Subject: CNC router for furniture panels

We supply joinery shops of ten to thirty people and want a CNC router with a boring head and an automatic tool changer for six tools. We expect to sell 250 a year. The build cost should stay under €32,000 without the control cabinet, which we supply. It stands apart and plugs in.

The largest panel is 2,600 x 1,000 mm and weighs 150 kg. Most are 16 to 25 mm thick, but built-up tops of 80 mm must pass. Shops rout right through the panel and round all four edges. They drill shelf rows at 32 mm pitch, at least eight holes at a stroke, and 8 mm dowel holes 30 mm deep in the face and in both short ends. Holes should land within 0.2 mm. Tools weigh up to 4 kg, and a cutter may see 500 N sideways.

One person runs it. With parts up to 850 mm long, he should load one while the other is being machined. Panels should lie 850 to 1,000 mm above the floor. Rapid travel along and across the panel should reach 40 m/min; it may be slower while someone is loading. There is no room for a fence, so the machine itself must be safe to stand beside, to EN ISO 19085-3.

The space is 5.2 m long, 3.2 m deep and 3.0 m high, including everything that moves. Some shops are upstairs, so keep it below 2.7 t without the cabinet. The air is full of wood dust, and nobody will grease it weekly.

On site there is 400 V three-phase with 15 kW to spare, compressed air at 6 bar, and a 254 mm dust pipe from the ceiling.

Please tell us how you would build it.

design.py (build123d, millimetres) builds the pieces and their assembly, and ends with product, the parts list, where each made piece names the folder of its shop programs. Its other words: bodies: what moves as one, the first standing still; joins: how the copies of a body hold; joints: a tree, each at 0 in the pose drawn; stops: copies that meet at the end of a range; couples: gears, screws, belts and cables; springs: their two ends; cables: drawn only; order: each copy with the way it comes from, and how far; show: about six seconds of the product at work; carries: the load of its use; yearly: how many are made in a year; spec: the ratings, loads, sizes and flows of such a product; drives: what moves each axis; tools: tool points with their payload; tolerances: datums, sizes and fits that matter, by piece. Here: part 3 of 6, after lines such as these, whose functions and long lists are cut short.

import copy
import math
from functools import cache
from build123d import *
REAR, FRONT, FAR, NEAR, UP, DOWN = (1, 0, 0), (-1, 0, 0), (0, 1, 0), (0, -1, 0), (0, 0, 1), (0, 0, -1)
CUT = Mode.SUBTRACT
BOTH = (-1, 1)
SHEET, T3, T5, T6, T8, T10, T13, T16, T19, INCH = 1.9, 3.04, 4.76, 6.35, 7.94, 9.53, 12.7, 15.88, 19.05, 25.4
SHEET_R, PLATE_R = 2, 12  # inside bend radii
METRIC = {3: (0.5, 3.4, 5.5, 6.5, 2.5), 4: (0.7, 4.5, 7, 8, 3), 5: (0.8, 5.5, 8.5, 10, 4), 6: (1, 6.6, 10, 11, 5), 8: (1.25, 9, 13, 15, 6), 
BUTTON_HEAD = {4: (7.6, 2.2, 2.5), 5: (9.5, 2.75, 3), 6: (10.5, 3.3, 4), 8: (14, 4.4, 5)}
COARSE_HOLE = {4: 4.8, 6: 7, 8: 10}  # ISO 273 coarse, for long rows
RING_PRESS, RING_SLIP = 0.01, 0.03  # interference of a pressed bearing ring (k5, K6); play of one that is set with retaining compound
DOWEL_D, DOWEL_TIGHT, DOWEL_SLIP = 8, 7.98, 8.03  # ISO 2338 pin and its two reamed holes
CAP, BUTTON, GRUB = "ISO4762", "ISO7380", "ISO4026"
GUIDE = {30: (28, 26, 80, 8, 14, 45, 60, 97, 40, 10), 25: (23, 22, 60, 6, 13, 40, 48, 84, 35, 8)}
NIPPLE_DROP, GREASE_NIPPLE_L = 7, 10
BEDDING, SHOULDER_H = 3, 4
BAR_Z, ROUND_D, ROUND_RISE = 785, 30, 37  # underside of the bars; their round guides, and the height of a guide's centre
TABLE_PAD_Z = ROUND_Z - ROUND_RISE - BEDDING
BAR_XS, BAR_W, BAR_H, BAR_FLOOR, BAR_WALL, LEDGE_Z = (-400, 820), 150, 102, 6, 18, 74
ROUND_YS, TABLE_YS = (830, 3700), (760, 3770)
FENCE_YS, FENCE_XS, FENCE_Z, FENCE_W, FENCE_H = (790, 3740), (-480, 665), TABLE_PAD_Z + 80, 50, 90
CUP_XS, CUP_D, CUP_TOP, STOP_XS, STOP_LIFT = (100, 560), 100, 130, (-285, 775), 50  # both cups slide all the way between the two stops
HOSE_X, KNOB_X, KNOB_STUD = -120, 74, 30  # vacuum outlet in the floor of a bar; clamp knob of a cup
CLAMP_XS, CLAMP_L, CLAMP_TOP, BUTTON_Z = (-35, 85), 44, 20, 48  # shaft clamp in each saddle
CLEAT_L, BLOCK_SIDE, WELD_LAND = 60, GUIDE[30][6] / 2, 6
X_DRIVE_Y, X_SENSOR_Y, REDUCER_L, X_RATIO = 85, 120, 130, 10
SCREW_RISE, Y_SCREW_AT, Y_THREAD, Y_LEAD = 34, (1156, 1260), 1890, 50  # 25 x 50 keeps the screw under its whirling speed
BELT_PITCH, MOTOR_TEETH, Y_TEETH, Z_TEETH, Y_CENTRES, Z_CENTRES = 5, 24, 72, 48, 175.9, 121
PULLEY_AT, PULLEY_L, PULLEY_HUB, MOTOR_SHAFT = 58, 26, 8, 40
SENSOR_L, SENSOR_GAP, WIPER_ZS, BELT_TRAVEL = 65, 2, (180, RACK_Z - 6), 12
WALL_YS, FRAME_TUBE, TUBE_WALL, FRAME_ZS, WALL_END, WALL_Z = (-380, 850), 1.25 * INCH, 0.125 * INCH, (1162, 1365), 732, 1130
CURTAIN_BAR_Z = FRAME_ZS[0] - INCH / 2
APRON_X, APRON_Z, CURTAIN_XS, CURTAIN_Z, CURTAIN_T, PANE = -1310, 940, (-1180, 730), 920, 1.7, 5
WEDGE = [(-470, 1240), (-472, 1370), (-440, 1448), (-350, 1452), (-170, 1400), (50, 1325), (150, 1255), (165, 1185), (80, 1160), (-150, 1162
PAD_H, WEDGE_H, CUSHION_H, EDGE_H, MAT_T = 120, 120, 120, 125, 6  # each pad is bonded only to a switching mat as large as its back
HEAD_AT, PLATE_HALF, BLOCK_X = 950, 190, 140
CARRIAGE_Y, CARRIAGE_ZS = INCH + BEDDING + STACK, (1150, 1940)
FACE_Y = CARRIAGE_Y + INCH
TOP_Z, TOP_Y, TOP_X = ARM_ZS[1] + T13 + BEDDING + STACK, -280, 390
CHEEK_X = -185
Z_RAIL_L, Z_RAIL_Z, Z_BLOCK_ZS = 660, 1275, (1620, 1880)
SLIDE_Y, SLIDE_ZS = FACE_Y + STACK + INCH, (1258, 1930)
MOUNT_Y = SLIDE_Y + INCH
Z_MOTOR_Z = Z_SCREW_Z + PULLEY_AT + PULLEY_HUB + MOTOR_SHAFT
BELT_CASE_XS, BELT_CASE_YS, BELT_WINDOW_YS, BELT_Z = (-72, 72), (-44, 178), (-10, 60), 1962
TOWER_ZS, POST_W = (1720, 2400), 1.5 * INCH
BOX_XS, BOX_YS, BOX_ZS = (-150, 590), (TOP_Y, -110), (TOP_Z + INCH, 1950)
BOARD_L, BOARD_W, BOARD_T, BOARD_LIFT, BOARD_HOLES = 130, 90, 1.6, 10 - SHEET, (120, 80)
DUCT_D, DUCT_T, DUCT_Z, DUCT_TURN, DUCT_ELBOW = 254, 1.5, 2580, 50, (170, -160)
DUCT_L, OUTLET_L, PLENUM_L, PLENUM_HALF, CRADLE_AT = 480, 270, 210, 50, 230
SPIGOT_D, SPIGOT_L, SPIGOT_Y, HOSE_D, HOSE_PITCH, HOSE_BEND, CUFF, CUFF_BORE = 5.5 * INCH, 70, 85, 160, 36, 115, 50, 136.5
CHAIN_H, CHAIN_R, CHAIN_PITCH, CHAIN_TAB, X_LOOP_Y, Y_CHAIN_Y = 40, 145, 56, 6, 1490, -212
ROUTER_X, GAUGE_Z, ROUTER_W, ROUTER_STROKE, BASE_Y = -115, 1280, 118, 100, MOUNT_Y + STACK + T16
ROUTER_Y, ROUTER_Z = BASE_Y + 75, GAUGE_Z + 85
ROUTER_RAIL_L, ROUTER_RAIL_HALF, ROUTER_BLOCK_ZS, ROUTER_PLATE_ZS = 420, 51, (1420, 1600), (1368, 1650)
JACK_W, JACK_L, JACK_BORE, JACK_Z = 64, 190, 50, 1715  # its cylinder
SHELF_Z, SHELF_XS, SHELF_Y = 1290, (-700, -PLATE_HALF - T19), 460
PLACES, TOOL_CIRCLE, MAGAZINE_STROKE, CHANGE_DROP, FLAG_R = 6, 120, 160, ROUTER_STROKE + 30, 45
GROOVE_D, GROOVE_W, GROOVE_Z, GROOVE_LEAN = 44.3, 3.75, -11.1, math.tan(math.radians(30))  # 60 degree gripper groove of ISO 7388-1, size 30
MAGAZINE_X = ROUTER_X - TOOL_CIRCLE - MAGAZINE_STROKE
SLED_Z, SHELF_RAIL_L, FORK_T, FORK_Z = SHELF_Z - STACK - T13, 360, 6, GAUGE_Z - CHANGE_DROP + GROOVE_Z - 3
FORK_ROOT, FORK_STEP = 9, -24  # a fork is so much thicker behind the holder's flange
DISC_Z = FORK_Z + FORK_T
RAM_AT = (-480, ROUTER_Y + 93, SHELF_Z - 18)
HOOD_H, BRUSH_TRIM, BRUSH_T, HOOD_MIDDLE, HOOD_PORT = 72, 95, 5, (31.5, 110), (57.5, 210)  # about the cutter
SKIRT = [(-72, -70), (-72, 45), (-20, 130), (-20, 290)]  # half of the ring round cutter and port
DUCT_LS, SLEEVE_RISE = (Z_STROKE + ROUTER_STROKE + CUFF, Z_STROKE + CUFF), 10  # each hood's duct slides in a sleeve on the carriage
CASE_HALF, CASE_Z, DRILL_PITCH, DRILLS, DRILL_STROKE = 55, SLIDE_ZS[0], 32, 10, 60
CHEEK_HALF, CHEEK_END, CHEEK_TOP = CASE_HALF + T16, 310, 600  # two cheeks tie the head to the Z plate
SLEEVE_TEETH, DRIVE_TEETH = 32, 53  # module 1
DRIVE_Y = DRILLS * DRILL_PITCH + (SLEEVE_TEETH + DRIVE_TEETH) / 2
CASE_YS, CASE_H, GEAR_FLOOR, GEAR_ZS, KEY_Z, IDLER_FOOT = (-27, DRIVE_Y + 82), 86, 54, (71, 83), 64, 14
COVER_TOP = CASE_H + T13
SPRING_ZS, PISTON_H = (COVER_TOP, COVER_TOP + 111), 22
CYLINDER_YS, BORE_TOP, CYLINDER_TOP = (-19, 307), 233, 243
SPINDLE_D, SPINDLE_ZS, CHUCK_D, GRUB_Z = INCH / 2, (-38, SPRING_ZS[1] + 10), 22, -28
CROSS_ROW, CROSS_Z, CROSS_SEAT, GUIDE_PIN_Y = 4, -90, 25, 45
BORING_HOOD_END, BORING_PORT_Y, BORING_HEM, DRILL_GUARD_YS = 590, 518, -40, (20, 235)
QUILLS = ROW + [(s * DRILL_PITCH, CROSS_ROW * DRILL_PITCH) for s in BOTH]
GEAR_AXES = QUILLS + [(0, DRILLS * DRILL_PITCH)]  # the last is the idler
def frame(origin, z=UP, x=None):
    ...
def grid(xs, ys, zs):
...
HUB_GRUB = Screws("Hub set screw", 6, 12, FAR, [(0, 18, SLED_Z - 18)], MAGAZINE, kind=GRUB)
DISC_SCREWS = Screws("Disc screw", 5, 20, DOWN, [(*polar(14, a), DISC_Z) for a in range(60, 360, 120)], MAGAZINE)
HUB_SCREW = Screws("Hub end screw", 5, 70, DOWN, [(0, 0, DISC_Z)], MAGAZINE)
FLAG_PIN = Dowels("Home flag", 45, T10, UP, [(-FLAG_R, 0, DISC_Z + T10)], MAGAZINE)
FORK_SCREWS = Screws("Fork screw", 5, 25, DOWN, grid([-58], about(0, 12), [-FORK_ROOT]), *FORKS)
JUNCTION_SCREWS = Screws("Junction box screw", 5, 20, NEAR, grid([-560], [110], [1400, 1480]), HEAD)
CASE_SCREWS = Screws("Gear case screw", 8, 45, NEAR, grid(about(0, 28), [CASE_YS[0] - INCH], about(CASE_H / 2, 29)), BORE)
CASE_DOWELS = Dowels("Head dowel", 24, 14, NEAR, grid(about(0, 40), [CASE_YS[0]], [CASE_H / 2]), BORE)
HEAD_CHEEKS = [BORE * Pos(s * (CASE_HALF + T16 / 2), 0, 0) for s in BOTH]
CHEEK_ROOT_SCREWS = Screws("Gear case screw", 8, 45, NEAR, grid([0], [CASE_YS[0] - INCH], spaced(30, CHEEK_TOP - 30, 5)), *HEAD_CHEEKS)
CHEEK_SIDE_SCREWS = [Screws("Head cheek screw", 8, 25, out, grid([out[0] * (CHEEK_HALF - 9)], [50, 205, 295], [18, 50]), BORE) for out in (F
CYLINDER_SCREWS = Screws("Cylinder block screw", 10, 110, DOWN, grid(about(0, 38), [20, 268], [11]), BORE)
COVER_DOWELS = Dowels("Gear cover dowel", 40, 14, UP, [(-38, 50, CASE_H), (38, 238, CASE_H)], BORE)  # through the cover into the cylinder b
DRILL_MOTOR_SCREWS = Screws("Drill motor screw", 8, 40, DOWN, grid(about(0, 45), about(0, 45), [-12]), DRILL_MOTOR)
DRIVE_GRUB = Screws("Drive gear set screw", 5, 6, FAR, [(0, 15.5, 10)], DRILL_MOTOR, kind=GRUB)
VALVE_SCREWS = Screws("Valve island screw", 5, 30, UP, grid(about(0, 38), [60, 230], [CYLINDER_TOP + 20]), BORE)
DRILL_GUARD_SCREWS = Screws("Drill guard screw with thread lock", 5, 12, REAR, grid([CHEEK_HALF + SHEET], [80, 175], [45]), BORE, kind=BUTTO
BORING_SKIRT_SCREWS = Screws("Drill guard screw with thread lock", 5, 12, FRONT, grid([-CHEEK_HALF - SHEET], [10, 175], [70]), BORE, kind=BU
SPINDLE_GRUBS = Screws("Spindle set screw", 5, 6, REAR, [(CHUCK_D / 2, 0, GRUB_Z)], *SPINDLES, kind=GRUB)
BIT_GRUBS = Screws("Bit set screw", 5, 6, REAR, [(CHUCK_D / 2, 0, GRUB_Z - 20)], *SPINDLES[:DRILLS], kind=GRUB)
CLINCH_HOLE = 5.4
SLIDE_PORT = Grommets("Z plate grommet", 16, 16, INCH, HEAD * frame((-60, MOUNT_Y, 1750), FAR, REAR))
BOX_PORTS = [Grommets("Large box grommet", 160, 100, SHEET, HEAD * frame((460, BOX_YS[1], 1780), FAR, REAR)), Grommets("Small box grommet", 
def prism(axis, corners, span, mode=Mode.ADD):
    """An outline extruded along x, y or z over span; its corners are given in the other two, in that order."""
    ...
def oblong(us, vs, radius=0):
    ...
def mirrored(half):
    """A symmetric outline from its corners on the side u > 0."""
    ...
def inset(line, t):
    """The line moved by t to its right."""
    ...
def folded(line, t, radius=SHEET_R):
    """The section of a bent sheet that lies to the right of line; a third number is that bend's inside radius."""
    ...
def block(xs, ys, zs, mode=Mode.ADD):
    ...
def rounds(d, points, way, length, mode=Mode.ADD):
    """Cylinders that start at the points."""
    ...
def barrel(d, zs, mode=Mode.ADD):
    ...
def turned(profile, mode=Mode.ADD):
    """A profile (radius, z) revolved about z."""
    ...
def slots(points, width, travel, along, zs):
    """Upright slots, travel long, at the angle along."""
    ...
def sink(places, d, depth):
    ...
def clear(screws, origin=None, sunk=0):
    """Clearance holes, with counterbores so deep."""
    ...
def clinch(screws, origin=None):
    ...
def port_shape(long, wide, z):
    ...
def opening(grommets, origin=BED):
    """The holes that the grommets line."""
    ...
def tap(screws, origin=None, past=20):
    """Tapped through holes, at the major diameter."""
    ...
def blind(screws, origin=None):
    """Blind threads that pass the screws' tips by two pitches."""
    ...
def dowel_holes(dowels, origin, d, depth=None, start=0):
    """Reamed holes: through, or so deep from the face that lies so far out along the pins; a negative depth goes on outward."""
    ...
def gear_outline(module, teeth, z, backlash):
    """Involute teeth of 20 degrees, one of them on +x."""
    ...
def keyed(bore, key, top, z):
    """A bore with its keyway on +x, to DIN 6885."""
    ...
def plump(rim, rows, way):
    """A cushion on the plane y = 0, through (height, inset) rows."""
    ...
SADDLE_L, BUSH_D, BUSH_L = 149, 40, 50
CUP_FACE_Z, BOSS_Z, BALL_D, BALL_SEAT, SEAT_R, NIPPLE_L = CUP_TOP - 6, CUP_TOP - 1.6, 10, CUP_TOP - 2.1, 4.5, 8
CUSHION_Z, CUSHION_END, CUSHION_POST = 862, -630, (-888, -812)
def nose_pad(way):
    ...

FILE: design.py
def make_nose_pad_near():
    with BuildPart() as p:
        nose_pad(-1)
    return p.part


def make_nose_pad_far():
    with BuildPart() as p:
        nose_pad(1)
    return p.part


def wedge_pad(way):
    plump(WEDGE, [(0, 0), (42, 3), (82, 16), (110, 36), (WEDGE_H, 60)], way)


def make_wedge_pad_near():
    with BuildPart() as p:
        wedge_pad(-1)
    return p.part


def make_wedge_pad_far():
    with BuildPart() as p:
        wedge_pad(1)
    return p.part


CUSHION_TOP = WALL_Z + 2
CUSHION = [(-1322, 1185, 14), (-1322, 925, 50), (-1245, CUSHION_Z, 50), (CUSHION_END, CUSHION_Z, 16), (CUSHION_END, 905, 16), (CUSHION_POST[1], 905, 20), (CUSHION_POST[1], CUSHION_TOP, 14),
           (CUSHION_POST[0], CUSHION_TOP, 14), (CUSHION_POST[0], 905, 20), (-1150, 905, 60), (-1180, 1000, 100), (-1180, CUSHION_TOP - 6, 14), (-1260, CUSHION_TOP - 6, 30)]


def corner_cushion(way):
    prism("y", CUSHION, sorted((0, way * CUSHION_H)))
    fillet(faces().sort_by(Axis.Y)[0 if way < 0 else -1].edges(), 12)


def make_corner_cushion_near():
    with BuildPart() as p:
        corner_cushion(-1)
    return p.part


def make_corner_cushion_far():
    with BuildPart() as p:
        corner_cushion(1)
    return p.part


@cache
def make_edge_bracket():
    with BuildPart() as p:
        prism("x", folded([(30, 0), (0, 0), (0, 98)], T3, 4), about(0, 14))
        clear(EDGE_SCREWS)
    return p.part


@cache
def make_curtain():
    top, flaps = WALL_Z + 30, 12
    flap = (CURTAIN_XS[1] - CURTAIN_XS[0]) / flaps
    with BuildPart() as p:
        block(CURTAIN_XS, (T10, T10 + CURTAIN_T), (CURTAIN_Z, top))
        with Locations(*[(CURTAIN_XS[0] + (k + 0.7) * flap, T10 + 1, CURTAIN_Z) for k in range(flaps)]):
            Box(2, 2 * CURTAIN_T, 2 * (WALL_Z - 45 - CURTAIN_Z), mode=CUT)
        clear(CURTAIN_SCREWS)
    return p.part


@cache
def make_curtain_bar():
    with BuildPart() as p:
        block(CURTAIN_XS, (0, T10), about(CURTAIN_BAR_Z, INCH / 2))
        tap(CURTAIN_SCREWS)
    return p.part


@cache
def make_curtain_strip():
    with BuildPart() as p:
        block(CURTAIN_XS, (T10 + 2 * CURTAIN_T, T10 + 2 * CURTAIN_T + T6), about(CURTAIN_BAR_Z, T19 / 2))
        sink(CURTAIN_SCREWS.own, COARSE_HOLE[CURTAIN_SCREWS.d], T6)
    return p.part


# ---------------------------------------------------------------- Y carriage and Z slide

PLATE_XS = about(0, PLATE_HALF)


def make_carriage_plate():
    with BuildPart() as p:
        prism("y", oblong(PLATE_XS, CARRIAGE_ZS), (CARRIAGE_Y, FACE_Y))
        clear(Y_BLOCK_SCREWS.only(2, 3), HEAD, sunk=7)
        clear(NUT_BRACKET_SCREWS.only(0), HEAD, sunk=9)
        clear(TOP_SCREWS, sunk=11)
        clear(CHEEK_SCREWS, sunk=7)
        for screws in (Z_RAIL_SCREWS, HOUSING_SCREWS.only(1), TAIL_SCREWS.only(1), POST_SCREWS.only(2, 3), EARTH_SCREWS.only(2)):
            tap(screws, HEAD, past=25)
        sink([HEAD.inverse() * place for place in SENSORS[2:4]], 12, SENSOR_L)
        for screws in (SHELF_SCREWS, BELT_CASE_SCREWS, *TOWER_SCREWS):
            blind(screws)
    return p.part


def make_carriage_top():
    with BuildPart() as p:
        prism("z", [(-PLATE_HALF, CARRIAGE_Y), (-PLATE_HALF, TOP_Y, 5), (TOP_X, TOP_Y, 10), (TOP_X, BOX_YS[1], 10), (PLATE_HALF, BOX_YS[1], 20), (PLATE_HALF, CARRIAGE_Y)], (TOP_Z, TOP_Z + INCH))
        clear(Y_BLOCK_SCREWS.only(0, 1), HEAD, sunk=7)
        clear(STRIKER_SCREWS.only(0), HEAD, sunk=7)
        clear(CHEEK_FOOT_SCREWS, sunk=7)
        tap(BOX_SCREWS)
        blind(TOP_SCREWS)
    return p.part


def make_carriage_cheek():
    foot, step = TOP_Z + INCH, Y_CHAIN_Y + 78
    with BuildPart() as p:
        prism("x", [(TOP_Y, foot), (CARRIAGE_Y, foot), (CARRIAGE_Y, CARRIAGE_ZS[1]), (step, CARRIAGE_ZS[1]), (step, NOTCH_Z, 8), (TOP_Y, NOTCH_Z)], (CHEEK_X, CHEEK_X + T19))
        tap(OILER_SCREWS.only(0), HEAD)
        for screws in (CHEEK_SCREWS, CHEEK_FOOT_SCREWS, Y_CHAIN_SCREWS.only(1)):
            blind(screws, HEAD)
    return p.part


def make_z_plate():
    with BuildPart() as p:
        prism("y", oblong(PLATE_XS, SLIDE_ZS), (SLIDE_Y, MOUNT_Y))
        clear(Z_BLOCK_SCREWS, HEAD, sunk=8)
        clear(NUT_BRACKET_SCREWS.only(1), HEAD, sunk=9)
        clear(STRIKER_SCREWS.only(1), HEAD, sunk=7)
        clear(CASE_SCREWS, HEAD)
        clear(CHEEK_ROOT_SCREWS, HEAD)
        dowel_holes(CASE_DOWELS, HEAD, DOWEL_SLIP)
        opening(SLIDE_PORT, HEAD)
        for screws in (ROUTER_RAIL_SCREWS, ROUTER_STOP_SCREWS, JACK_SCREWS):
            tap(screws, HEAD)
        blind(CHAIN_LUG_SCREWS)
    return p.part


def make_router_plate():
    with BuildPart() as p:
        prism("y", oblong(about(ROUTER_X, 79), ROUTER_PLATE_ZS), (BASE_Y - T16, BASE_Y))
        clear(ROUTER_BLOCK_SCREWS, HEAD, sunk=7)
        tap(ROUTER_SCREWS, HEAD)
        dowel_holes(ROUTER_DOWELS, HEAD, DOWEL_TIGHT)
        blind(ROUTER_LUG_SCREWS)
    return p.part


def make_router_lug():  # takes the piston rod, and is pressed onto the stop with 1.5 kN
    z = ROUTER_PLATE_ZS[1]
    with BuildPart() as p:
        block(about(ROUTER_X, 23), (BASE_Y - 2 * INCH, BASE_Y), (z, z + INCH))
        rounds(16, [(ROUTER_X, MOUNT_Y + JACK_W / 2, z)], UP, INCH, CUT)
        clear(ROUTER_LUG_SCREWS)
    return p.part


def make_router_stop():
    z = ROUTER_PLATE_ZS[1] - ROUTER_STROKE
    with BuildPart() as p:
        block(about(ROUTER_X, 23), (MOUNT_Y, MOUNT_Y + INCH), (z - INCH, z))
        clear(ROUTER_STOP_SCREWS)
    return p.part


def make_chain_lug():
    y = SLIDE_Y + INCH / 2
    with BuildPart() as p:
        prism("x", [(y - 15, 1830, 5), (y + 15, 1830, 5), (y + 62, 1895), (y + 62, 1925, 5), (y - 62, 1925, 5), (y - 62, 1895)], (PLATE_HALF, PLATE_HALF + T6))
        clear(CHAIN_LUG_SCREWS)
        tap(Z_CHAIN_SCREWS.only(1), HEAD)
    return p.part


@cache
def make_z_riser():
    with BuildPart() as p:
        block(about(0, INCH), (SLIDE_Y - INCH, SLIDE_Y), (Z_BLOCK_ZS[0] - 35, Z_BLOCK_ZS[1] + 35))
        clear(Z_BLOCK_SCREWS, HEAD * Pos(BLOCK_X, 0, 0))
    return p.part


BELT_ROOM, BELT_FLOOR, PULLEY_WAY = 88, 5, 80


def make_belt_case():  # carries the Z motor and closes in its belt
    y, zs = FACE_Y + SCREW_RISE, (CARRIAGE_ZS[1], Z_MOTOR_Z - T13)
    with BuildPart() as p:
        prism("z", oblong(BELT_CASE_XS, BELT_CASE_YS, 12), zs)
        slots([(0, y - Z_CENTRES / 2)], BELT_ROOM, Z_CENTRES, 90, (zs[0] + BELT_FLOOR, zs[1]))
        rounds(PULLEY_WAY, [(0, y, zs[0])], UP, BELT_FLOOR, CUT)
        block((BELT_CASE_XS[0], 0), BELT_WINDOW_YS, (zs[0] + BELT_FLOOR, zs[1]), CUT)  # to hook the belt on and try its tension
        clear(BELT_CASE_SCREWS)
        for screws in (BELT_LID_SCREWS, BELT_COVER_SCREWS, TENSION_LUG_SCREWS):
            blind(screws)
    return p.part


def make_belt_window_cover():
    x = BELT_CASE_XS[0]
    with BuildPart() as p:
        prism("x", oblong((BELT_WINDOW_YS[0] - 16, BELT_WINDOW_YS[1] + 16), about(BELT_Z, 21), 3), (x - SHEET, x))
        clear(BELT_COVER_SCREWS)
    return p.part


def make_tension_lug():  # its screw pushes the Z motor plate along its slots
    with BuildPart() as p:
        prism("y", oblong(about(0, 55), (BELT_Z - 18, Z_MOTOR_Z + 4), 5), (BELT_CASE_YS[1], BELT_CASE_YS[1] + T8))
        clear(TENSION_LUG_SCREWS)
        tap(TENSION_SCREW)
    return p.part


POST_Y = CARRIAGE_Y + INCH / 2


@cache
def make_tower_post():
    with BuildPart() as p:
        block((PLATE_HALF, PLATE_HALF + INCH), about(POST_Y, POST_W / 2), TOWER_ZS)
        clear(TOWER_SCREWS[1])
    return p.part


def make_tower_top():
    with BuildPart() as p:
        prism("z", [(-290, 10, 10), (-60, -120, 40), (300, -120, 10), (300, 130, 10), (-290, 130, 10)], (TOWER_ZS[1], TOWER_ZS[1] + T6))
        clear(CRADLE_SCREWS, HEAD)
    return p.part


@cache
def make_tower_gusset():
    x, z = PLATE_HALF, TOWER_ZS[1]
    with BuildPart() as p:
        prism("y", [(x, z - 190), (x, z - 120), (x - 85, z), (x - 140, z)], about(0, T6 / 2))
    return p.part


def make_chain_bracket():
    x, y, z = PLATE_HALF + T6 + 2 * CHAIN_R, POST_Y + POST_W / 2, 1930
    with BuildPart() as p:
        prism("z", folded([(PLATE_HALF + 5, y + T6), (x, y + T6), (x, SLIDE_Y + 75)], T6, 7), about(z, 35))
        tap(Z_CHAIN_SCREWS.only(0), HEAD)
    return p.part


BOX_LIP = 30
BOX_SECTION = [(BOX_YS[0], BOX_ZS[1] - BOX_LIP), (BOX_YS[0], BOX_ZS[1]), (BOX_YS[1], BOX_ZS[1]), (BOX_YS[1], BOX_ZS[0]), (BOX_YS[0], BOX_ZS[0]), (BOX_YS[0], BOX_ZS[0] + BOX_LIP)]


def make_head_box():
    with BuildPart() as p:
        prism("x", folded(BOX_SECTION, SHEET), (BOX_XS[0] + SHEET, BOX_XS[1] - SHEET))
        for port in BOX_PORTS:
            opening(port, HEAD)
        clear(BOX_SCREWS)
        clinch(LID_SCREWS)
        sink(BOARD_SCREWS.seen(HEAD), 4.2, 12)
    return p.part


def box_end():
    prism("x", oblong(BOX_YS, BOX_ZS, SHEET_R + SHEET), (0, SHEET))


def make_head_box_front():
    with BuildPart() as p:
        box_end()
        prism("x", oblong(about(Y_CHAIN_Y, Y_CHAIN[2] / 2 + 3), (NOTCH_Z - 3, BOX_ZS[1] + 5), 2), (0, SHEET), CUT)
    return p.part


def make_head_box_rear():
    with BuildPart() as p:
        box_end()
    return p.part


def make_head_box_lid():
    with BuildPart() as p:
        prism("y", oblong((BOX_XS[0] + 4, BOX_XS[1] - 4), (BOX_ZS[0] + 4, BOX_ZS[1] - 4), 6), (BOX_YS[0] - SHEET, BOX_YS[0]))
        clear(LID_SCREWS)
    return p.part


def make_valve_board():
    with BuildPart() as p:
        block(about(0, BOARD_L / 2), about(0, BOARD_W / 2), (0, BOARD_T))
        sink(BOARD_SCREWS.own, 3.2, BOARD_T)
    return p.part


# ---------------------------------------------------------------- dust collector and hoods

def mitred_pipe(length, mitre):
    """A pipe along x from the mitre of the elbow."""
    rounds(DUCT_D, [(-DUCT_D, 0, 0)], REAR, length + DUCT_D)
    rounds(DUCT_D - 2 * DUCT_T, [(-DUCT_D, 0, 0)], REAR, length + DUCT_D, CUT)
    split(bisect_by=Plane((0, 0, 0), z_dir=(*polar(1, mitre), 0)))


def make_collector_pipe():
    with BuildPart() as p:
        mitred_pipe(DUCT_L, -DUCT_TURN / 2)
    return p.part


def make_collector_outlet():
    with BuildPart() as p:
        mitred_pipe(OUTLET_L, DUCT_TURN / 2)
    return p.part


PLENUM_R = DUCT_D / 2 + 2


def plenum_plate(x):
    with BuildSketch(Plane.YZ.offset(x)) as plate:
        SlotCenterToCenter(2 * PLENUM_HALF, 2 * PLENUM_R + 4)
    extrude(plate.sketch, amount=SHEET)


@cache
def make_plenum_half():
    half = PLENUM_HALF + PLENUM_R
    with BuildPart() as p:
        with BuildSketch(Plane.YZ.offset(DUCT_L + SHEET)):
            SlotCenterToCenter(2 * PLENUM_HALF, 2 * PLENUM_R)
            SlotCenterToCenter(2 * PLENUM_HALF, 2 * (PLENUM_R - SHEET), mode=CUT)
            with Locations((-half, 0)):
                Rectangle(2 * half, 4 * PLENUM_R, mode=CUT)
        extrude(amount=PLENUM_L - SHEET)
    return p.part


def make_plenum_back():
    with BuildPart() as p:
        plenum_plate(DUCT_L)
        rounds(DUCT_D - 8, [(DUCT_L, 0, 0)], REAR, SHEET, CUT)
    return p.part


def make_plenum_front():
    with BuildPart() as p:
        plenum_plate(DUCT_L + PLENUM_L)
        rounds(SPIGOT_D - 8, grid([DUCT_L + PLENUM_L], about(0, SPIGOT_Y), [0]), REAR, SHEET, CUT)
    return p.part


def hose_tube(length, d=SPIGOT_D):
    barrel(d, (0, length))
    barrel(d - 2 * DUCT_T, (0, length), CUT)


@cache
def make_spigot():
    with BuildPart() as p:
        hose_tube(SPIGOT_L)
    return p.part


HOOD_DUCT_D = SPIGOT_D - INCH / 4


def make_router_duct():
    with BuildPart() as p:
        hose_tube(DUCT_LS[0], HOOD_DUCT_D)
    return p.part


def make_hood_duct():
    with BuildPart() as p:
        hose_tube(DUCT_LS[1], HOOD_DUCT_D)
    return p.part


def make_router_duct_sleeve():
    with BuildPart() as p:
        hose_tube(DUCT_LS[0])
    return p.part


def make_boring_duct_sleeve():
    with BuildPart() as p:
        hose_tube(DUCT_LS[1])
    return p.part


def make_duct_stay():  # holds the sleeves on the shelf
    r = SPIGOT_D / 2
    with BuildPart() as p:
        prism("x", folded([(65, 0), (-T8 / 2, 0), (-T8 / 2, 350)], T8, PLATE_R), (r, 305))
        prism("y", [(r, 170), (205, 90, 20), (205, 0), (305, 0), (305, 110), (130, 350, 20), (r, 350)], (-T8, 65), Mode.INTERSECT)
        chamfer(p.edges().filter_by(Axis.Z).group_by(Axis.Y)[-1].sort_by(Axis.X)[-1], 12)  # clear of the indexer
        clear(DUCT_STAY_SCREWS)
    return p.part


SLEEVE_SPAN = Vector(*tuple(DUCT_SLEEVES[1].position - DUCT_SLEEVES[0].position)[:2])
DUCT_LINK = DUCT_SLEEVES[0] * frame((0, 0, 90), UP, SLEEVE_SPAN)


def make_duct_link():
    with BuildPart() as p:
        block((SPIGOT_D / 2, SLEEVE_SPAN.length - SPIGOT_D / 2), about(0, T8 / 2), (0, 130))
    return p.part

def make_cradle():
    xs, z = about(CRADLE_AT, 55), TOWER_ZS[1] + T6 - DUCT_Z
    with BuildPart() as p:
        prism("y", folded([(xs[1], z + 80), (xs[1], z), (xs[0], z), (xs[0], z + 80)], T6, 7), about(0, 95))
        rounds(DUCT_D, [(0, 0, 0)], REAR, DUCT_L, CUT)
        tap(CRADLE_SCREWS)
    return p.part


HOOD_RING = SKIRT + [(2 * HOOD_MIDDLE[0] - x, 2 * HOOD_MIDDLE[1] - y) for x, y in SKIRT]
BORING_SKIRT = [(-CHEEK_HALF - SHEET, -15), (-CHEEK_HALF - SHEET, BORING_HOOD_END), (CHEEK_HALF + 1 + SHEET, BORING_HOOD_END), (CHEEK_HALF + 1 + SHEET, DRILL_GUARD_YS[1] + 3)]


def round_hood(out):
    """The router hood's outline, so far outside its skirts."""
    return inset([HOOD_RING[-1], *HOOD_RING, HOOD_RING[0]], -out)[1:-1]


@cache
def make_hood_skirt():
    x, y = HOOD_RING[len(SKIRT)]
    with BuildPart() as p:
        prism("z", folded([*SKIRT, (x - SHEET, y)], SHEET), (-HOOD_H, 0))
        clinch(BRUSH_SCREWS)
    return p.part


def make_router_hood_top():
    with BuildPart() as p:
        prism("z", [(*corner, 6) for corner in round_hood(3)], (0, T3))
        rounds(SPIGOT_D - 14, [(*HOOD_PORT, 0)], UP, T3, CUT)
        barrel(92, (0, T3), CUT)
        clear(HOOD_SCREWS, HOOD)
    return p.part


def make_boring_skirt():  # along the front of the drill row and round the port; the drill guard and the wall close the rear
    with BuildPart() as p:
        prism("z", folded(BORING_SKIRT[:3], SHEET), (BORING_HEM, COVER_TOP))
        clinch(BORING_BRUSH_SCREWS[0])
        clear(BORING_SKIRT_SCREWS)
    return p.part


def make_boring_skirt_wall():
    x, y = BORING_SKIRT[3]
    with BuildPart() as p:
        block((x - SHEET, x), (y, BORING_HOOD_END - SHEET), (BORING_HEM, COVER_TOP))
        clinch(BORING_BRUSH_SCREWS[1])
    return p.part


def make_boring_hood_top():
    side, inner, motor = CHEEK_HALF + 5, CASE_HALF + 1, DRIVE_Y + CASE_HALF + 2
    with BuildPart() as p:
        prism("z", mirrored([(inner, motor, 3), (inner, CHEEK_END + 2), (side, CHEEK_END + 2), (side, BORING_HOOD_END + 3, 6)]), (COVER_TOP, COVER_TOP + T3))
        rounds(SPIGOT_D - 14, [(0, BORING_PORT_Y, COVER_TOP)], UP, T3, CUT)
        clear(BORING_HOOD_SCREWS)
    return p.part


# ---------------------------------------------------------------- magazine

SHELF_ZS = (SHELF_Z, SHELF_Z + T19)


def make_shelf():
    (x0, x1), slot, end = SHELF_XS, about(ROUTER_Y, 36), MAGAZINE_X - FLAG_R - 12
    with BuildPart() as p:
        prism("z", [(x1, CARRIAGE_Y), (x1, slot[0]), (end, slot[0], 10), (end, slot[1], 10), (x1, slot[1]), (x1, SHELF_Y, 5), (x0 + 130, SHELF_Y + 10), (x0, SHELF_Y - 25), (x0, CARRIAGE_Y, 5)], SHELF_ZS)
        tap(SHELF_RAIL_SCREWS, HEAD)
        tap(DUCT_STAY_SCREWS, HEAD)
        clear(RAM_SCREWS)
    return p.part


def make_shelf_flange():
    with BuildPart() as p:
        prism("x", oblong((CARRIAGE_Y - 6, 145), (SHELF_Z, 1540), 5), (SHELF_XS[1], -PLATE_HALF))
        clear(SHELF_SCREWS)
    return p.part


def make_shelf_upright():
    x = SHELF_XS[1]
    with BuildPart() as p:
        prism("y", [(x, SHELF_ZS[1]), (x, 1535), (-620, 1535, 10), (-620, SHELF_ZS[1])], (110, 110 + T13))
        prism("y", oblong((-480, -290), (1370, 1480), 30), (110, 110 + T13), CUT)
        clear(JUNCTION_SCREWS)
    return p.part


def make_sled():
    with BuildPart() as p:
        prism("z", oblong((-90, 35), (-128, 118), 6), (SLED_Z, SLED_Z + T13))
        barrel(40, (SLED_Z, SLED_Z + T13), CUT)
        rounds(12, [(-FLAG_R, 0, SLED_Z)], UP, T13, CUT)
        for screws in (SLED_SCREWS, LUG_SCREWS, INDEXER_SCREWS):
            clear(screws, MAGAZINE)
    return p.part


def make_rod_lug():
    with BuildPart() as p:
        block((LUG_X, LUG_X + 0.875 * INCH), about(RAM_AT[1], 0.75 * INCH), (SLED_Z + T13, SHELF_Z - 5))
        rounds(8, [(LUG_X, *RAM_AT[1:])], REAR, INCH, CUT)
        blind(LUG_SCREWS)
    return p.part


def make_disc_hub():
    zs = (DISC_Z + T10, SLED_Z - 8)
    with BuildPart() as p:
        turned([(0, zs[0]), (20.5, zs[0]), (21, zs[0] + 0.5), (21, zs[1] - 0.5), (20.5, zs[1]), (0, zs[1])])
        extrude(keyed(14, 5, 9.3, zs[0]), amount=zs[1] - zs[0], mode=CUT)
        tap(HUB_GRUB, past=2)
        blind(DISC_SCREWS)
    return p.part


def make_tool_disc():
    with BuildPart() as p:
        barrel(152, (DISC_Z, DISC_Z + T10))
        clear(HUB_SCREW)
        dowel_holes(FLAG_PIN, MAGAZINE, DOWEL_TIGHT)
        clear(DISC_SCREWS)
        tap(FORK_SCREWS, MAGAZINE)
    return p.part


FORK_R = GROOVE_D / 2 + 0.05
BEVEL_RS = (FORK_R - 2, FORK_R + (FORK_T - GROOVE_W + 0.1) / 2 / GROOVE_LEAN)  # both faces are bevelled to the groove's V, round the seat and out through the mouth
BEVEL_DEPTH = (BEVEL_RS[1] - BEVEL_RS[0]) * GROOVE_LEAN


@cache
def make_tool_fork():  # its fingers spring over the holder
    with BuildPart() as p:
        prism("z", [(-u, v, *r) for v, u, *r in mirrored([(21, 66, 3), (29, 45), (29, -4), (25.5, -15, 1), (21.5, -7)])], (-FORK_ROOT, FORK_T))
        block((FORK_STEP, FORK_R), about(0, GROOVE_D), (-FORK_ROOT, 0), CUT)
        barrel(2 * FORK_R, (0, FORK_T), CUT)
        for face, floor in ((0, BEVEL_DEPTH), (FORK_T, FORK_T - BEVEL_DEPTH)):
            flank = [(BEVEL_RS[1], face), (BEVEL_RS[0], floor)]
            turned([(0, face), *flank, (0, floor)], CUT)
            prism("x", mirrored(flank), (0, FORK_R), CUT)
        slots([(-32, 0)], 30, 10, 0, (-FORK_ROOT, FORK_T))
        clear(FORK_SCREWS)
    return p.part


# ---------------------------------------------------------------- boring head

STEM_D, SEAT_D, SEAT_W, HUB_D = 17, 26, 5, 29  # bearings 6803, clearance C3
# The spring still lifts with 46 N at the top, against 12 N of cross head and 15 N of seal
PISTON_D, JOURNAL_D, PISTON_SEAT_D, PISTON_SEAT_W = 28, 8, 22, 7
KEY_D, KEY_PLAY, KEY_W, KEY_FLAT, KEYWAY_DEPTH = 10, 0.06, 4, 5, 2.5
GUIDE_ROD_D, GUIDE_BUSH_D, GUIDE_BUSH_L = 12, 16, 25
BREATHER = frame((0, CASE_YS[1], GEAR_ZS[0]), FAR)  # lets out the air from under the pistons
GREASE_POINT = frame((-14, DRIVE_Y + 22, 0), DOWN)
CASE_PLUGS = [GEAR_AXES[-1], (0, DRIVE_Y)]
GEAR_ROOM, FLAT_AT, FLAT_L = SLEEVE_TEETH + 6, CHUCK_D / 2 - SPINDLE_GRUBS.length, 7
CROSS_PINS = [(x, y + s * GUIDE_PIN_Y) for x, y in QUILLS[DRILLS:] for s in BOTH]


def on(points, z):
    return [(x, y, z) for x, y in points]


def make_gear_case():
    with BuildPart() as p:
        block(about(0, CASE_HALF), CASE_YS, (0, CASE_H))
        with BuildSketch(Plane.XY.offset(GEAR_FLOOR)):  # room for the gears
            with Locations((0, DRIVE_Y / 2)):
                SlotCenterToCenter(DRIVE_Y, GEAR_ROOM, rotation=90)
            with Locations((0, QUILLS[-1][1])):
                SlotCenterToCenter(2 * DRILL_PITCH, GEAR_ROOM)
            with Locations((0, DRIVE_Y)):
                Circle(DRIVE_TEETH / 2 + 4)
        extrude(amount=CASE_H - GEAR_FLOOR, mode=CUT)
        rounds(23, on(QUILLS + CASE_PLUGS, 0), UP, GEAR_FLOOR, CUT)
        rounds(SEAT_D + RING_SLIP, on(QUILLS, 0) + on(GEAR_AXES, GEAR_FLOOR - SEAT_W), UP, SEAT_W, CUT)
        rounds(SEAT_D + RING_SLIP, on(CASE_PLUGS, 0), UP, IDLER_FOOT + SEAT_W, CUT)
        rounds(GUIDE_BUSH_D, on(CROSS_PINS, 0), UP, CASE_H, CUT)
        sink([BREATHER, GREASE_POINT], 5, GEAR_FLOOR)
        sink([BREATHER, GREASE_POINT], 6, 8)
        dowel_holes(CASE_DOWELS, BORE, DOWEL_TIGHT, CASE_DOWELS.seated + 3)
        dowel_holes(COVER_DOWELS, BORE, DOWEL_TIGHT, COVER_DOWELS.seated + 3)
        clear(CYLINDER_SCREWS, sunk=11)
        for screws in (CASE_SCREWS, DRILL_MOTOR_SCREWS, BORING_HOOD_SCREWS, *CHEEK_SIDE_SCREWS):
            blind(screws, BORE)
    return p.part


def make_gear_cover():  # the springs stand on it
    with BuildPart() as p:
        block(about(0, CASE_HALF - 0.5), (CASE_YS[0] + 1, CASE_YS[1]), (CASE_H, COVER_TOP))
        rounds(15, on(QUILLS, CASE_H), UP, T13, CUT)
        rounds(60, [(0, DRIVE_Y, CASE_H)], UP, T13, CUT)
        dowel_holes(COVER_DOWELS, BORE, DOWEL_SLIP)
        for screws in (CYLINDER_SCREWS, DRILL_MOTOR_SCREWS, BORING_HOOD_SCREWS):
            clear(screws, BORE)
    return p.part


def make_cylinder_block():
    with BuildPart() as p:
        block(about(0, 2 * INCH), CYLINDER_YS, (COVER_TOP, CYLINDER_TOP))
        with Locations(*[frame(point, DOWN) for point in on(QUILLS, COVER_TOP)]):
            CounterSinkHole(PISTON_D / 2, PISTON_D / 2 + 1, BORE_TOP - COVER_TOP, 60)  # the cone leads the O-ring in
        dowel_holes(COVER_DOWELS, BORE, DOWEL_SLIP, -17, T13)
        blind(CYLINDER_SCREWS)
        rounds(4.5, on(QUILLS, BORE_TOP), UP, CYLINDER_TOP - BORE_TOP, CUT)
        blind(VALVE_SCREWS)
    return p.part


def head_cheek(k):
    y = CASE_YS[0]
    prism("x", [(y, 0), (CHEEK_END, 0), (CHEEK_END, CASE_H, 10), (y + 40, CHEEK_TOP, 10), (y, CHEEK_TOP)], about(0, T16 / 2))
    clear(CHEEK_SIDE_SCREWS[k], HEAD_CHEEKS[k], sunk=9)
    blind(CHEEK_ROOT_SCREWS)


def make_head_cheek_front():
    with BuildPart() as p:
        head_cheek(0)
        tap(BORING_SKIRT_SCREWS, HEAD_CHEEKS[0])
    return p.part


def make_head_cheek_rear():
    with BuildPart() as p:
        head_cheek(1)
        for screws in (DRILL_GUARD_SCREWS, OILER_SCREWS.only(2)):
            tap(screws, HEAD_CHEEKS[1])
    return p.part


STEM_R = (STEM_D + RING_PRESS) / 2


def stem(foot):
    """From the tip under the lower bearing, past the circlip's groove and the relief between the seats, to the shoulder."""
    groove, relief = STEM_D / 2 - 0.4, STEM_D / 2 - 0.2
    lower = [(STEM_D / 2 - 0.5, -6), (STEM_R, -5.5), (STEM_R, -1.3), (groove, -1.3), (groove, 0), (STEM_R, 0), (STEM_R, SEAT_W + 1), (relief, SEAT_W + 1)]
    return [(r, foot + z) for r, z in lower] + [(relief, GEAR_FLOOR - SEAT_W - 1), (STEM_R, GEAR_FLOOR - SEAT_W - 1), (STEM_R, GEAR_FLOOR), (9.8, GEAR_FLOOR), (9.8, GEAR_FLOOR + 3)]


def gear_on_stem(foot):
    turned([(0, foot - 6), *stem(foot), (HUB_D / 2, GEAR_FLOOR + 3), (HUB_D / 2, GEAR_ZS[0]), (0, GEAR_ZS[0])])
    extrude(gear_outline(1, SLEEVE_TEETH, GEAR_ZS[0], 0.08), amount=GEAR_ZS[1] - GEAR_ZS[0])


@cache
def make_drill_sleeve():  # the spindle slides through it
    with BuildPart() as p:
        gear_on_stem(0)
        rounds(KEY_D, [(0, 0, KEY_Z)], REAR, HUB_D, CUT)
        barrel(SPINDLE_D + 0.03, (-6, GEAR_ZS[1]), CUT)
    return p.part


def make_idler_gear():
    with BuildPart() as p:
        gear_on_stem(IDLER_FOOT)
    return p.part


def make_drive_gear():
    zs = [CASE_H + T13 - z for z in reversed(GEAR_ZS)]
    with BuildPart() as p:
        extrude(gear_outline(1, DRIVE_TEETH, zs[0], 0.2), amount=zs[1] - zs[0])
        barrel(32, (5, zs[0]))
        extrude(keyed(19, 6, 12.3, 5), amount=zs[1], mode=CUT)
        tap(DRIVE_GRUB, past=2)
    return p.part


JOURNAL_R, CLIP_GROOVE = JOURNAL_D / 2 - 0.005, (7.6, SPRING_ZS[1] + PISTON_SEAT_W, 0.9)  # DIN 471: root, from, width
JOURNAL = [(SPINDLE_D / 2, SPRING_ZS[1] - 0.5), (SPINDLE_D / 2 - 0.5, SPRING_ZS[1]), (JOURNAL_R, SPRING_ZS[1]), (JOURNAL_R, SPINDLE_ZS[1] - 0.5), (JOURNAL_R - 0.5, SPINDLE_ZS[1])]


@cache
def make_drill_spindle():
    r, (low, high), (root, z, width) = SPINDLE_D / 2, SPINDLE_ZS, CLIP_GROOVE
    with BuildPart() as p:
        turned([(0, low), (r - 0.5, low), (r, low + 0.5), *JOURNAL, (0, high)])
        turned(oblong((root / 2, r), (z, z + width)), CUT)
        with BuildSketch(Plane.YZ.offset(r - KEYWAY_DEPTH)):  # its ends stop the stroke
            with Locations((0, KEY_Z + DRILL_STROKE / 2)):
                SlotCenterToCenter(DRILL_STROKE + KEY_FLAT - 0.1, KEY_W + 0.1, rotation=90)
        extrude(amount=r, mode=CUT)
        block((FLAT_AT, r), about(0, r), about(GRUB_Z, FLAT_L / 2), CUT)  # for the chuck's set screw
    return p.part


KEY_RS = (SPINDLE_D / 2 - KEYWAY_DEPTH + 0.3, SPINDLE_D / 2 + 0.3, HUB_D / 2 - 1)  # tip of the tongue, shoulder, back


@cache
def make_drive_key():  # a plug, set in the sleeve with retaining compound, whose tongue drives the spindle
    r = (KEY_D - KEY_PLAY) / 2
    with BuildPart() as p:
        turned([(0, KEY_RS[1]), (r - 0.3, KEY_RS[1]), (r, KEY_RS[1] + 0.3), (r, KEY_RS[2]), (0, KEY_RS[2])])
        with BuildSketch(Plane.XY.offset(KEY_RS[0])):
            SlotCenterToCenter(KEY_FLAT, KEY_W)
        extrude(amount=KEY_RS[1] - KEY_RS[0])
    return p.part


GLAND_R, GLAND_Z = PISTON_D / 2 - 1.7, PISTON_H - 5  # for an O-ring 24 x 2
PISTON_HOLLOW = [((PISTON_SEAT_D + RING_SLIP) / 2, 0), ((PISTON_SEAT_D + RING_SLIP) / 2, PISTON_SEAT_W), (9.5, PISTON_SEAT_W), (9.5, 12)]


@cache
def make_drill_piston():
    r, groove = PISTON_D / 2 - 0.05, about(GLAND_Z, 1.35)
    with BuildPart() as p:
        turned([(0, 12), *reversed(PISTON_HOLLOW), (r - 0.5, 0), (r, 0.5), (r, groove[0]), (GLAND_R, groove[0]), (GLAND_R, groove[1]), (r, groove[1]), (r, PISTON_H - 0.5), (r - 0.5, PISTON_H), (0, PISTON_H)])
    return p.part


@cache
def make_drill_spring():
    with BuildPart() as p:
        barrel(24, (0, SPRING_ZS[1] - SPRING_ZS[0]))
        barrel(20, (0, SPRING_ZS[1] - SPRING_ZS[0]), CUT)
    return p.part


@cache
def make_drill_chuck():  # takes a 10 mm drill shank
    r, z = CHUCK_D / 2, SPINDLE_ZS[0]
    with BuildPart() as p:
        turned([(5, z - 20), (r - 1, z - 20), (r, z - 19), (r, z + 19), (r - 1, z + 20), (SPINDLE_D / 2 + 0.015, z + 20), (SPINDLE_D / 2 + 0.015, z), (5, z)])
        tap(SPINDLE_GRUBS, past=2)
        tap(BIT_GRUBS, past=2)
    return p.part


def make_drill_guard():
    x = CHEEK_HALF + SHEET
    with BuildPart() as p:
        prism("y", folded([(x, 60), (x, 25), (x + 70, -10), (x + 70, -65), (x + 25, -100), (x + 2, -100)], SHEET), DRILL_GUARD_YS)
        clear(DRILL_GUARD_SCREWS)
    return p.part


# ---------------------------------------------------------------- bought parts, to catalogue sizes

def hexagon(across, zs, mode=Mode.ADD):
    with BuildSketch(Plane.XY.offset(zs[0])) as sketch:
        RegularPolygon(across / 2, 6, major_radius=False)
    extrude(sketch.sketch, amount=zs[1] - zs[0], mode=mode)


@cache
def make_screw(kind, d, length):
    shank = [(0, -length), (d / 2, -length), (d / 2, 0)]
    with BuildPart() as p:
        if kind == GRUB:
            turned([*shank, (0, 0)])
            hexagon(d / 2, (-0.4 * d, 0), CUT)
        elif kind == BUTTON:
            across, high, key = BUTTON_HEAD[d]
            turned([*shank, (across / 2, 0), (across / 2, 0.2 * high), (0.36 * across, 0.72 * high), (0.22 * across, high), (0, high)])
            hexagon(key, (0.4 * high, high), CUT)
        else:
            across, key = METRIC[d][2], METRIC[d][4]
            turned([*shank, (across / 2, 0), (across / 2, d), (0, d)])
            hexagon(key, (0.45 * d, d), CUT)
    return p.part


@cache
def make_ring(bore, outside, width):
    """A bearing ring, seal or stand-off on z = 0."""
    with BuildPart() as p:
        barrel(outside, (0, width))
        barrel(bore, (0, width), CUT)
    return p.part


@cache
def make_circlip(root=16.2, outside=21, width=1):
    with BuildPart() as p:
        barrel(outside, (0, width))
        barrel(root, (0, width), CUT)
        block((0, outside), about(0, 1), (0, width), CUT)
    return p.part


@cache
def make_dowel(length):
    with BuildPart() as p:
        barrel(DOWEL_D, (0, length))
    return p.part


@cache
def make_case_plug():
    with BuildPart() as p:
        turned([(0, -1.5), (15, -1.5), (15, 0), (SEAT_D / 2 + 0.04, 0), (SEAT_D / 2 + 0.04, 6), (11.5, 6), (11.5, 0), (0, 0)])
    return p.part


def make_grease_nipple():  # DIN 71412
    with BuildPart() as p:
        turned([(0, -5), (3, -5), (3, 4), (2.2, 5), (3.25, 7.5), (2, GREASE_NIPPLE_L), (0, GREASE_NIPPLE_L)])
        hexagon(7, (0, 3))
    return p.part


@cache
def make_bedding(xs, ys, screws, origin=None, shoulder=0, packed=False):
    """A layer of epoxy under z = 0, with a shoulder so far off the middle for a rail to bear against."""
    with BuildPart() as p:
        block(xs, ys, (-BEDDING, 0))
        if shoulder:
            block(xs, (shoulder, ys[1]), (0, SHOULDER_H))
        if packed:
            block(xs, (ys[0], -shoulder), (0, SHOULDER_H))
        clear(screws, origin)
    return p.part


@cache
def make_block_bedding():
    with BuildPart() as p:
        add(make_bedding(about(0, 35), about(0, BLOCK_SIDE), SHOE_SCREWS, BLOCK_SEATS[0]))
        for s in BOTH:
            block(about(0, CLEAT_L / 2), (s * BLOCK_SIDE, s * (BLOCK_SIDE + BEDDING)), (-T13, 0))
    return p.part


@cache
def make_clinch_nut():
    with BuildPart() as p:
        barrel(7.9, (0, 2))
        barrel(CLINCH_HOLE, (-0.9, 0))
        barrel(4, (-0.9, 2), CUT)
    return p.part


@cache
def make_grommet(long, wide, wall):
    with BuildPart() as p:
        extrude(port_shape(long + 6, wide + 6, 0), amount=2)
        extrude(port_shape(long + 0.3, wide + 0.3, 0), amount=-wall)
        extrude(port_shape(long - 3.6, wide - 3.6, 2), amount=-2 - wall, mode=CUT)
    return p.part


@cache
def make_earth_lug():
    with BuildPart() as p:
        barrel(12, (0, 1))
        block((0, 24), about(0, 3.5), (0, 1))
        block((13, 24), about(0, 3.5), (0, 7))
        barrel(6.4, (0, 1), CUT)
    return p.part


def make_breather():
    with BuildPart() as p:
        barrel(6, (-5, 0))
        hexagon(10, (0, 5))
        barrel(3.5, (-5, 5), CUT)
    return p.part


@cache
def make_ball():
    with BuildPart() as p:
        Sphere(BALL_D / 2)
    return p.part


@cache
def make_o_ring():
    with BuildPart() as p:
        Torus(PISTON_D / 2 - 1, 1)
    return p.part


@cache
def make_foot():
    with BuildPart() as p:
        turned([(0, 0), (40, 0), (40, 8), (14, 15), (12, 15), (12, 135), (0, 135)])
        hexagon(30, (15, 28))
    return p.part


FOOT_NUT_H = 21.5


@cache
def make_foot_nut():
    with BuildPart() as p:
        hexagon(36, (0, FOOT_NUT_H))
        barrel(24, (0, FOOT_NUT_H), CUT)
    return p.part


def rail_section(size, play=0):
    half, high = GUIDE[size][0] / 2 + play, GUIDE[size][1] + play
    return mirrored([(half, 0), (half, 0.35 * high), (half - 3, 0.47 * high), (half - 3, 0.62 * high), (half, 0.74 * high), (half, high)])


@cache
def make_rail(size, length):
    d, seat = GUIDE[size][3:5]
    with BuildPart() as p:
        prism("x", rail_section(size), (0, length))
        rounds(METRIC[d][1], [(x, 0, 0) for x, _, _ in rail_holes(size, length)], UP, seat, CUT)
        rounds(METRIC[d][2] + 1, rail_holes(size, length), UP, GUIDE[size][1], CUT)
    return p.part


@cache
def make_guide_block(size):
    d, _, high, wide, long = GUIDE[size][3:8]
    with BuildPart() as p:
        block(about(0, long / 2 - 13), about(0, wide / 2), (6, high))
        block(about(0, long / 2), about(0, wide / 2 - 1), (6, high - 1))  # end caps with wipers
        prism("x", rail_section(size, 0.03), about(0, long / 2), CUT)
        rounds(6, [(long / 2, 0, high - NIPPLE_DROP)], REAR, GREASE_NIPPLE_L)
        rounds(d, block_holes(size, 0), DOWN, GUIDE[size][9], CUT)
    return p.part


@cache
def make_round_guide():
    with BuildPart() as p:
        prism("y", mirrored([(30, -ROUND_RISE), (30, 8 - ROUND_RISE), (9, 8 - ROUND_RISE), (5, -12)]), ROUND_YS)
        rounds(ROUND_D, [(0, ROUND_YS[0], 0)], FAR, ROUND_YS[1] - ROUND_YS[0])
        sink(ROUND_SCREWS.own, COARSE_HOLE[ROUND_SCREWS.d], 8)
    return p.part


@cache
def make_bushing():
    with BuildPart() as p:
        rounds(BUSH_D, [(0, 0, 0)], FAR, BUSH_L)
        rounds(ROUND_D + 0.04, [(0, 0, 0)], FAR, BUSH_L, CUT)
        block(about(0, 9), (0, BUSH_L), (-BUSH_D, 0), CUT)
        block(about(0, BUSH_D), (0, BUSH_L), (-BUSH_D, -18), CUT)
    return p.part


@cache
def make_shaft_clamp():
    with BuildPart() as p:
        block(CLAMP_XS, about(0, CLAMP_L / 2), (-18, CLAMP_TOP))
        rounds(ROUND_D - 0.04, [(0, -CLAMP_L, 0)], FAR, 2 * CLAMP_L, CUT)  # its jaws, shut by their springs
        block(about(0, 9), about(0, CLAMP_L), (-18, 0), CUT)
        sink(CLAMP_SCREWS.own, 6, 28)
    return p.part


@cache
def make_release_valve():
    x = BAR_XS[0] + SHEET
    with BuildPart() as p:
        block((x, x + 28), about(0, 28), about(BUTTON_Z, 11))
        rounds(14, [(x, 0, BUTTON_Z)], FRONT, 9)
        sink(RELEASE_SCREWS.own, 4, 12)
    return p.part


@cache
def make_lock_knob():
    with BuildPart() as p:
        turned([(0, -KNOB_STUD), (4, -KNOB_STUD), (4, 0), (8, 0), (8, 12), (20, 16), (20, 24), (0, 26)])
        rounds(12, [(*polar(22, a), 0) for a in range(0, 360, 60)], UP, 30, CUT)
    return p.part


@cache
def make_grip():
    x = BAR_XS[0]
    with BuildPart() as p:
        prism("z", [(x, -48), (x, -34), (x - 14, -34, 4), (x - 14, 34, 4), (x, 34), (x, 48), (x - 28, 48, 14), (x - 28, -48, 14)], about(26, 8))
        sink(GRIP_SCREWS.own, 5, 14)
    return p.part


@cache
def make_nipple():
    with BuildPart() as p:
        barrel(12, (0, NIPPLE_L))
        hexagon(17, (-6, 0))
        barrel(11, (-20, -6))
        barrel(6, (-20, NIPPLE_L), CUT)
    return p.part


def make_inlet_nipple():
    with BuildPart() as p:
        barrel(24, (0, NIPPLE_L))
        hexagon(30, (-8, 0))
        barrel(25, (-36, -8))
        barrel(18, (-36, NIPPLE_L), CUT)
    return p.part


def make_table_valves():
    with BuildPart() as p:
        block((45, 115), about(0, 65), (0, 8))
        block((45, 115), about(0, 45), (8, 40))
        clear(TABLE_VALVE_SCREWS)
    return p.part


LIFT_H = 73


@cache
def make_lift_cylinder():
    with BuildPart() as p:
        prism("z", oblong(about(0, 22.5), about(0, 22.5), 4), (0, LIFT_H))
        barrel(32, (5, 5 + 8 + STOP_LIFT), CUT)
        barrel(20.05, (5, LIFT_H), CUT)
        sink([place * Pos(0, 0, 7) for place in LIFT_SCREWS.own], 9, 7)
        clear(LIFT_SCREWS)
    return p.part


@cache
def make_lift_rod():
    top = FENCE_Z - TABLE_PAD_Z
    with BuildPart() as p:
        turned([(0, 5), (15.97, 5), (15.97, 13), (10, 13), (10, top), (5, top), (5, top - 24), (0, top - 24)])
    return p.part


STOP_H = 88


@cache
def make_stop_cylinder():
    with BuildPart() as p:
        prism("z", oblong(about(0, 24), about(0, 24), 5), (0, STOP_H))
        barrel(32, (12, 12 + 10 + STOP_LIFT), CUT)
        barrel(20.05, (12, STOP_H), CUT)
        sink(STOP_SCREWS.own, 5, 20)
    return p.part


@cache
def make_stop_pin():
    top = CUP_TOP - BAR_FLOOR - 8
    with BuildPart() as p:
        turned([(0, 12), (15.97, 12), (15.97, 22), (10, 22), (10, top - 1), (9, top), (0, top)])
    return p.part


@cache
def make_buffer(d, length, stud):
    with BuildPart() as p:
        turned([(0, -15), (stud / 2, -15), (stud / 2, 0), (d / 2, 0), (d / 2, length - 4, 3), (d / 2 - 4, length), (0, length)])
    return p.part


@cache
def make_home_switch():
    with BuildPart() as p:
        barrel(12, (-SENSOR_L, 0))
    return p.part


@cache
def make_switch_nut():
    with BuildPart() as p:
        hexagon(17, (0, 4))
        barrel(12, (0, 4), CUT)
    return p.part


SERVO = {130: (250, 110, 12, 22, 50, 72.5, 9), 80: (195, 70, 8, 19, MOTOR_SHAFT, 45, 6.6)}  # length, pilot, flange, shaft, its length, bolt radius, hole


def motor_case(size, length, pilot, flange, shaft, radius, hole):
    """A square motor behind the flange face z = 0, its corners relieved for the screws."""
    half, waist = size / 2, 0.2 * size
    prism("z", oblong(about(0, half), about(0, half), 5), (-flange, 0))
    prism("z", mirrored([(waist, -half), (half, -waist), (half, waist), (waist, half)]), (30 - length, -flange))
    barrel(0.85 * size, (-length, 30 - length))  # encoder cap
    rounds(0.24 * size, grid(about(0, 0.2 * size), [0], [-length]), DOWN, 18)  # power and encoder sockets
    barrel(pilot, (0, 3))
    barrel(0.56 * size + 1, (48 - length, -flange - 12), CUT)
    barrel(shaft + 0.04, (32 - length, 3), CUT)
    rounds(hole, [(*polar(radius, a), 0) for a in range(45, 360, 90)], DOWN, flange, CUT)


def motor_rotor(size, length, flange, shaft, reach):
    barrel(shaft, (34 - length, reach))
    barrel(0.56 * size, (50 - length, -flange - 14))


@cache
def make_servo(size):
    length, pilot, flange, shaft, _, radius, hole = SERVO[size]
    with BuildPart() as p:
        motor_case(size, length, pilot, flange, shaft, radius, hole)
    return p.part


@cache
def make_servo_rotor(size):
    length, _, flange, shaft, reach, _, _ = SERVO[size]
    with BuildPart() as p:
        motor_rotor(size, length, flange, shaft, reach)
        block((0, shaft / 2 + 2.5), about(0, 3), (reach - 22, reach))  # key
    return p.part


DRILL_MOTOR_L = 230


def make_drill_motor():
    with BuildPart() as p:
        motor_case(2 * CASE_HALF - 1, DRILL_MOTOR_L, 60, 12, 19, 45 * math.sqrt(2), 9)
    return p.part


def make_drill_motor_rotor():
    with BuildPart() as p:
        motor_rotor(2 * CASE_HALF - 1, DRILL_MOTOR_L, 12, 19, 28)
        block((0, 12), about(0, 3), (6, 28))  # key
    return p.part


def make_reducer_case():
    with BuildPart() as p:
        barrel(120, (25 - REDUCER_L, 0))
        prism("z", oblong(about(0, 65), about(0, 65), 6), (-REDUCER_L, 25 - REDUCER_L))
        barrel(80, (0, 4))
        barrel(110, (-REDUCER_L, 4 - REDUCER_L), CUT)
        barrel(42.1, (-REDUCER_L, -70), CUT)
        barrel(52, (-86.1, -75.9), CUT)
        barrel(90, (-70, -30), CUT)
        barrel(35.04, (-30, 4), CUT)
        sink(REDUCER_SCREWS.own, 10, 32)
        sink(X_MOTOR_SCREWS.seen(X_DRIVE), 8, 32)
    return p.part


def make_reducer_output():
    with BuildPart() as p:
        barrel(88, (-68, -30.1))  # planet carrier
        barrel(16.1, (-68, -40), CUT)
        barrel(35, (-30.1, PINION_AT - 16))
        barrel(25, (PINION_AT - 16, PINION_AT + 24))
        block((0, 15.5), about(0, 4), (PINION_AT - 14, PINION_AT + 24))  # key
    return p.part


def make_reducer_input():
    with BuildPart() as p:
        barrel(42, (6, REDUCER_L - 68.1))
        barrel(51.9, (REDUCER_L - 86, REDUCER_L - 76))
        barrel(16, (51, REDUCER_L - 41))  # sun wheel
        barrel(22, (6, 51), CUT)
        block((0, 13.6), about(0, 3), (6, 51), CUT)
    return p.part


@cache
def make_ball_screw(thread):
    tail, r = -thread, 8.49  # the tail slides in its bearing as the screw warms
    with BuildPart() as p:
        turned([(0, tail - 17), (r, tail - 17), (r, tail - 13.8), (8.1, tail - 13.8), (8.1, tail - 12.5), (r, tail - 12.5), (r, tail + 0.5), (12.5, tail + 0.5), (12.5, 0), (10, 0), (10, 42), (7.5, 42),
                (7.5, PULLEY_AT + PULLEY_L), (0, PULLEY_AT + PULLEY_L)])
        block((0, 9.5), about(0, 2.5), (PULLEY_AT + 4, PULLEY_AT + PULLEY_L))  # key
    return p.part


@cache
def make_ball_nut():
    with BuildPart() as p:
        barrel(74, (22.5, 34.5))
        block(about(0, 40), about(0, 24.5), (0, 40), Mode.INTERSECT)
        barrel(47, (-37.5, 22.5))
        barrel(25.04, (-40, 40), CUT)
        sink(NUT_SCREWS.own, 6.6, 12)
    return p.part


@cache
def make_lock_nut():
    with BuildPart() as p:
        barrel(28, (28, 30))
        barrel(32, (30, 41))
        barrel(20, (28, 41), CUT)
        for xs, ys in ((about(0, 2), (14, 17)), (about(0, 2), (-17, -14)), ((14, 17), about(0, 2)), ((-17, -14), about(0, 2))):
            block(xs, ys, (30, 41), CUT)
    return p.part


def pulley_radius(teeth):
    return teeth * BELT_PITCH / (2 * math.pi) - 0.57


@cache
def make_pulley(teeth, bore, key, key_top, hub):
    r = pulley_radius(teeth)
    with BuildPart() as p:
        barrel(hub, (0, PULLEY_HUB))
        rounds(4, [(0, 0, 4)], FAR, hub, CUT)
        prism("z", [polar(r - deep, 360 * (k + part) / teeth) for k in range(teeth) for part, deep in ((0, 0), (0.35, 0), (0.5, 2), (0.85, 2))], (PULLEY_HUB, PULLEY_L))
        if teeth == MOTOR_TEETH:  # flanges keep the belt on
            for z in (PULLEY_HUB, PULLEY_L - 1):
                barrel(2 * r + 6, (z, z + 1))
        extrude(keyed(bore, key, key_top, 0), amount=PULLEY_L, mode=CUT)
    return p.part


def make_belt(teeth, centres):
    big, small = pulley_radius(teeth), pulley_radius(MOTOR_TEETH)
    lean = math.degrees(math.asin((big - small) / centres))
    with BuildPart() as p:
        with BuildSketch(Plane.XY.offset(PULLEY_AT + PULLEY_HUB + 1.5)):
            for back, mode in ((1.8, Mode.ADD), (0, CUT)):
                (a, b), (c, d) = polar(big + back, -lean), polar(small + back, -lean)
                with BuildLine():
                    ThreePointArc((a, b), (0, big + back), (-a, b))
                    Line((-a, b), (-c, d - centres))
                    ThreePointArc((-c, d - centres), (0, -centres - small - back), (c, d - centres))
                    Line((c, d - centres), (a, b))
                make_face(mode=mode)
        extrude(amount=15)
    return p.part
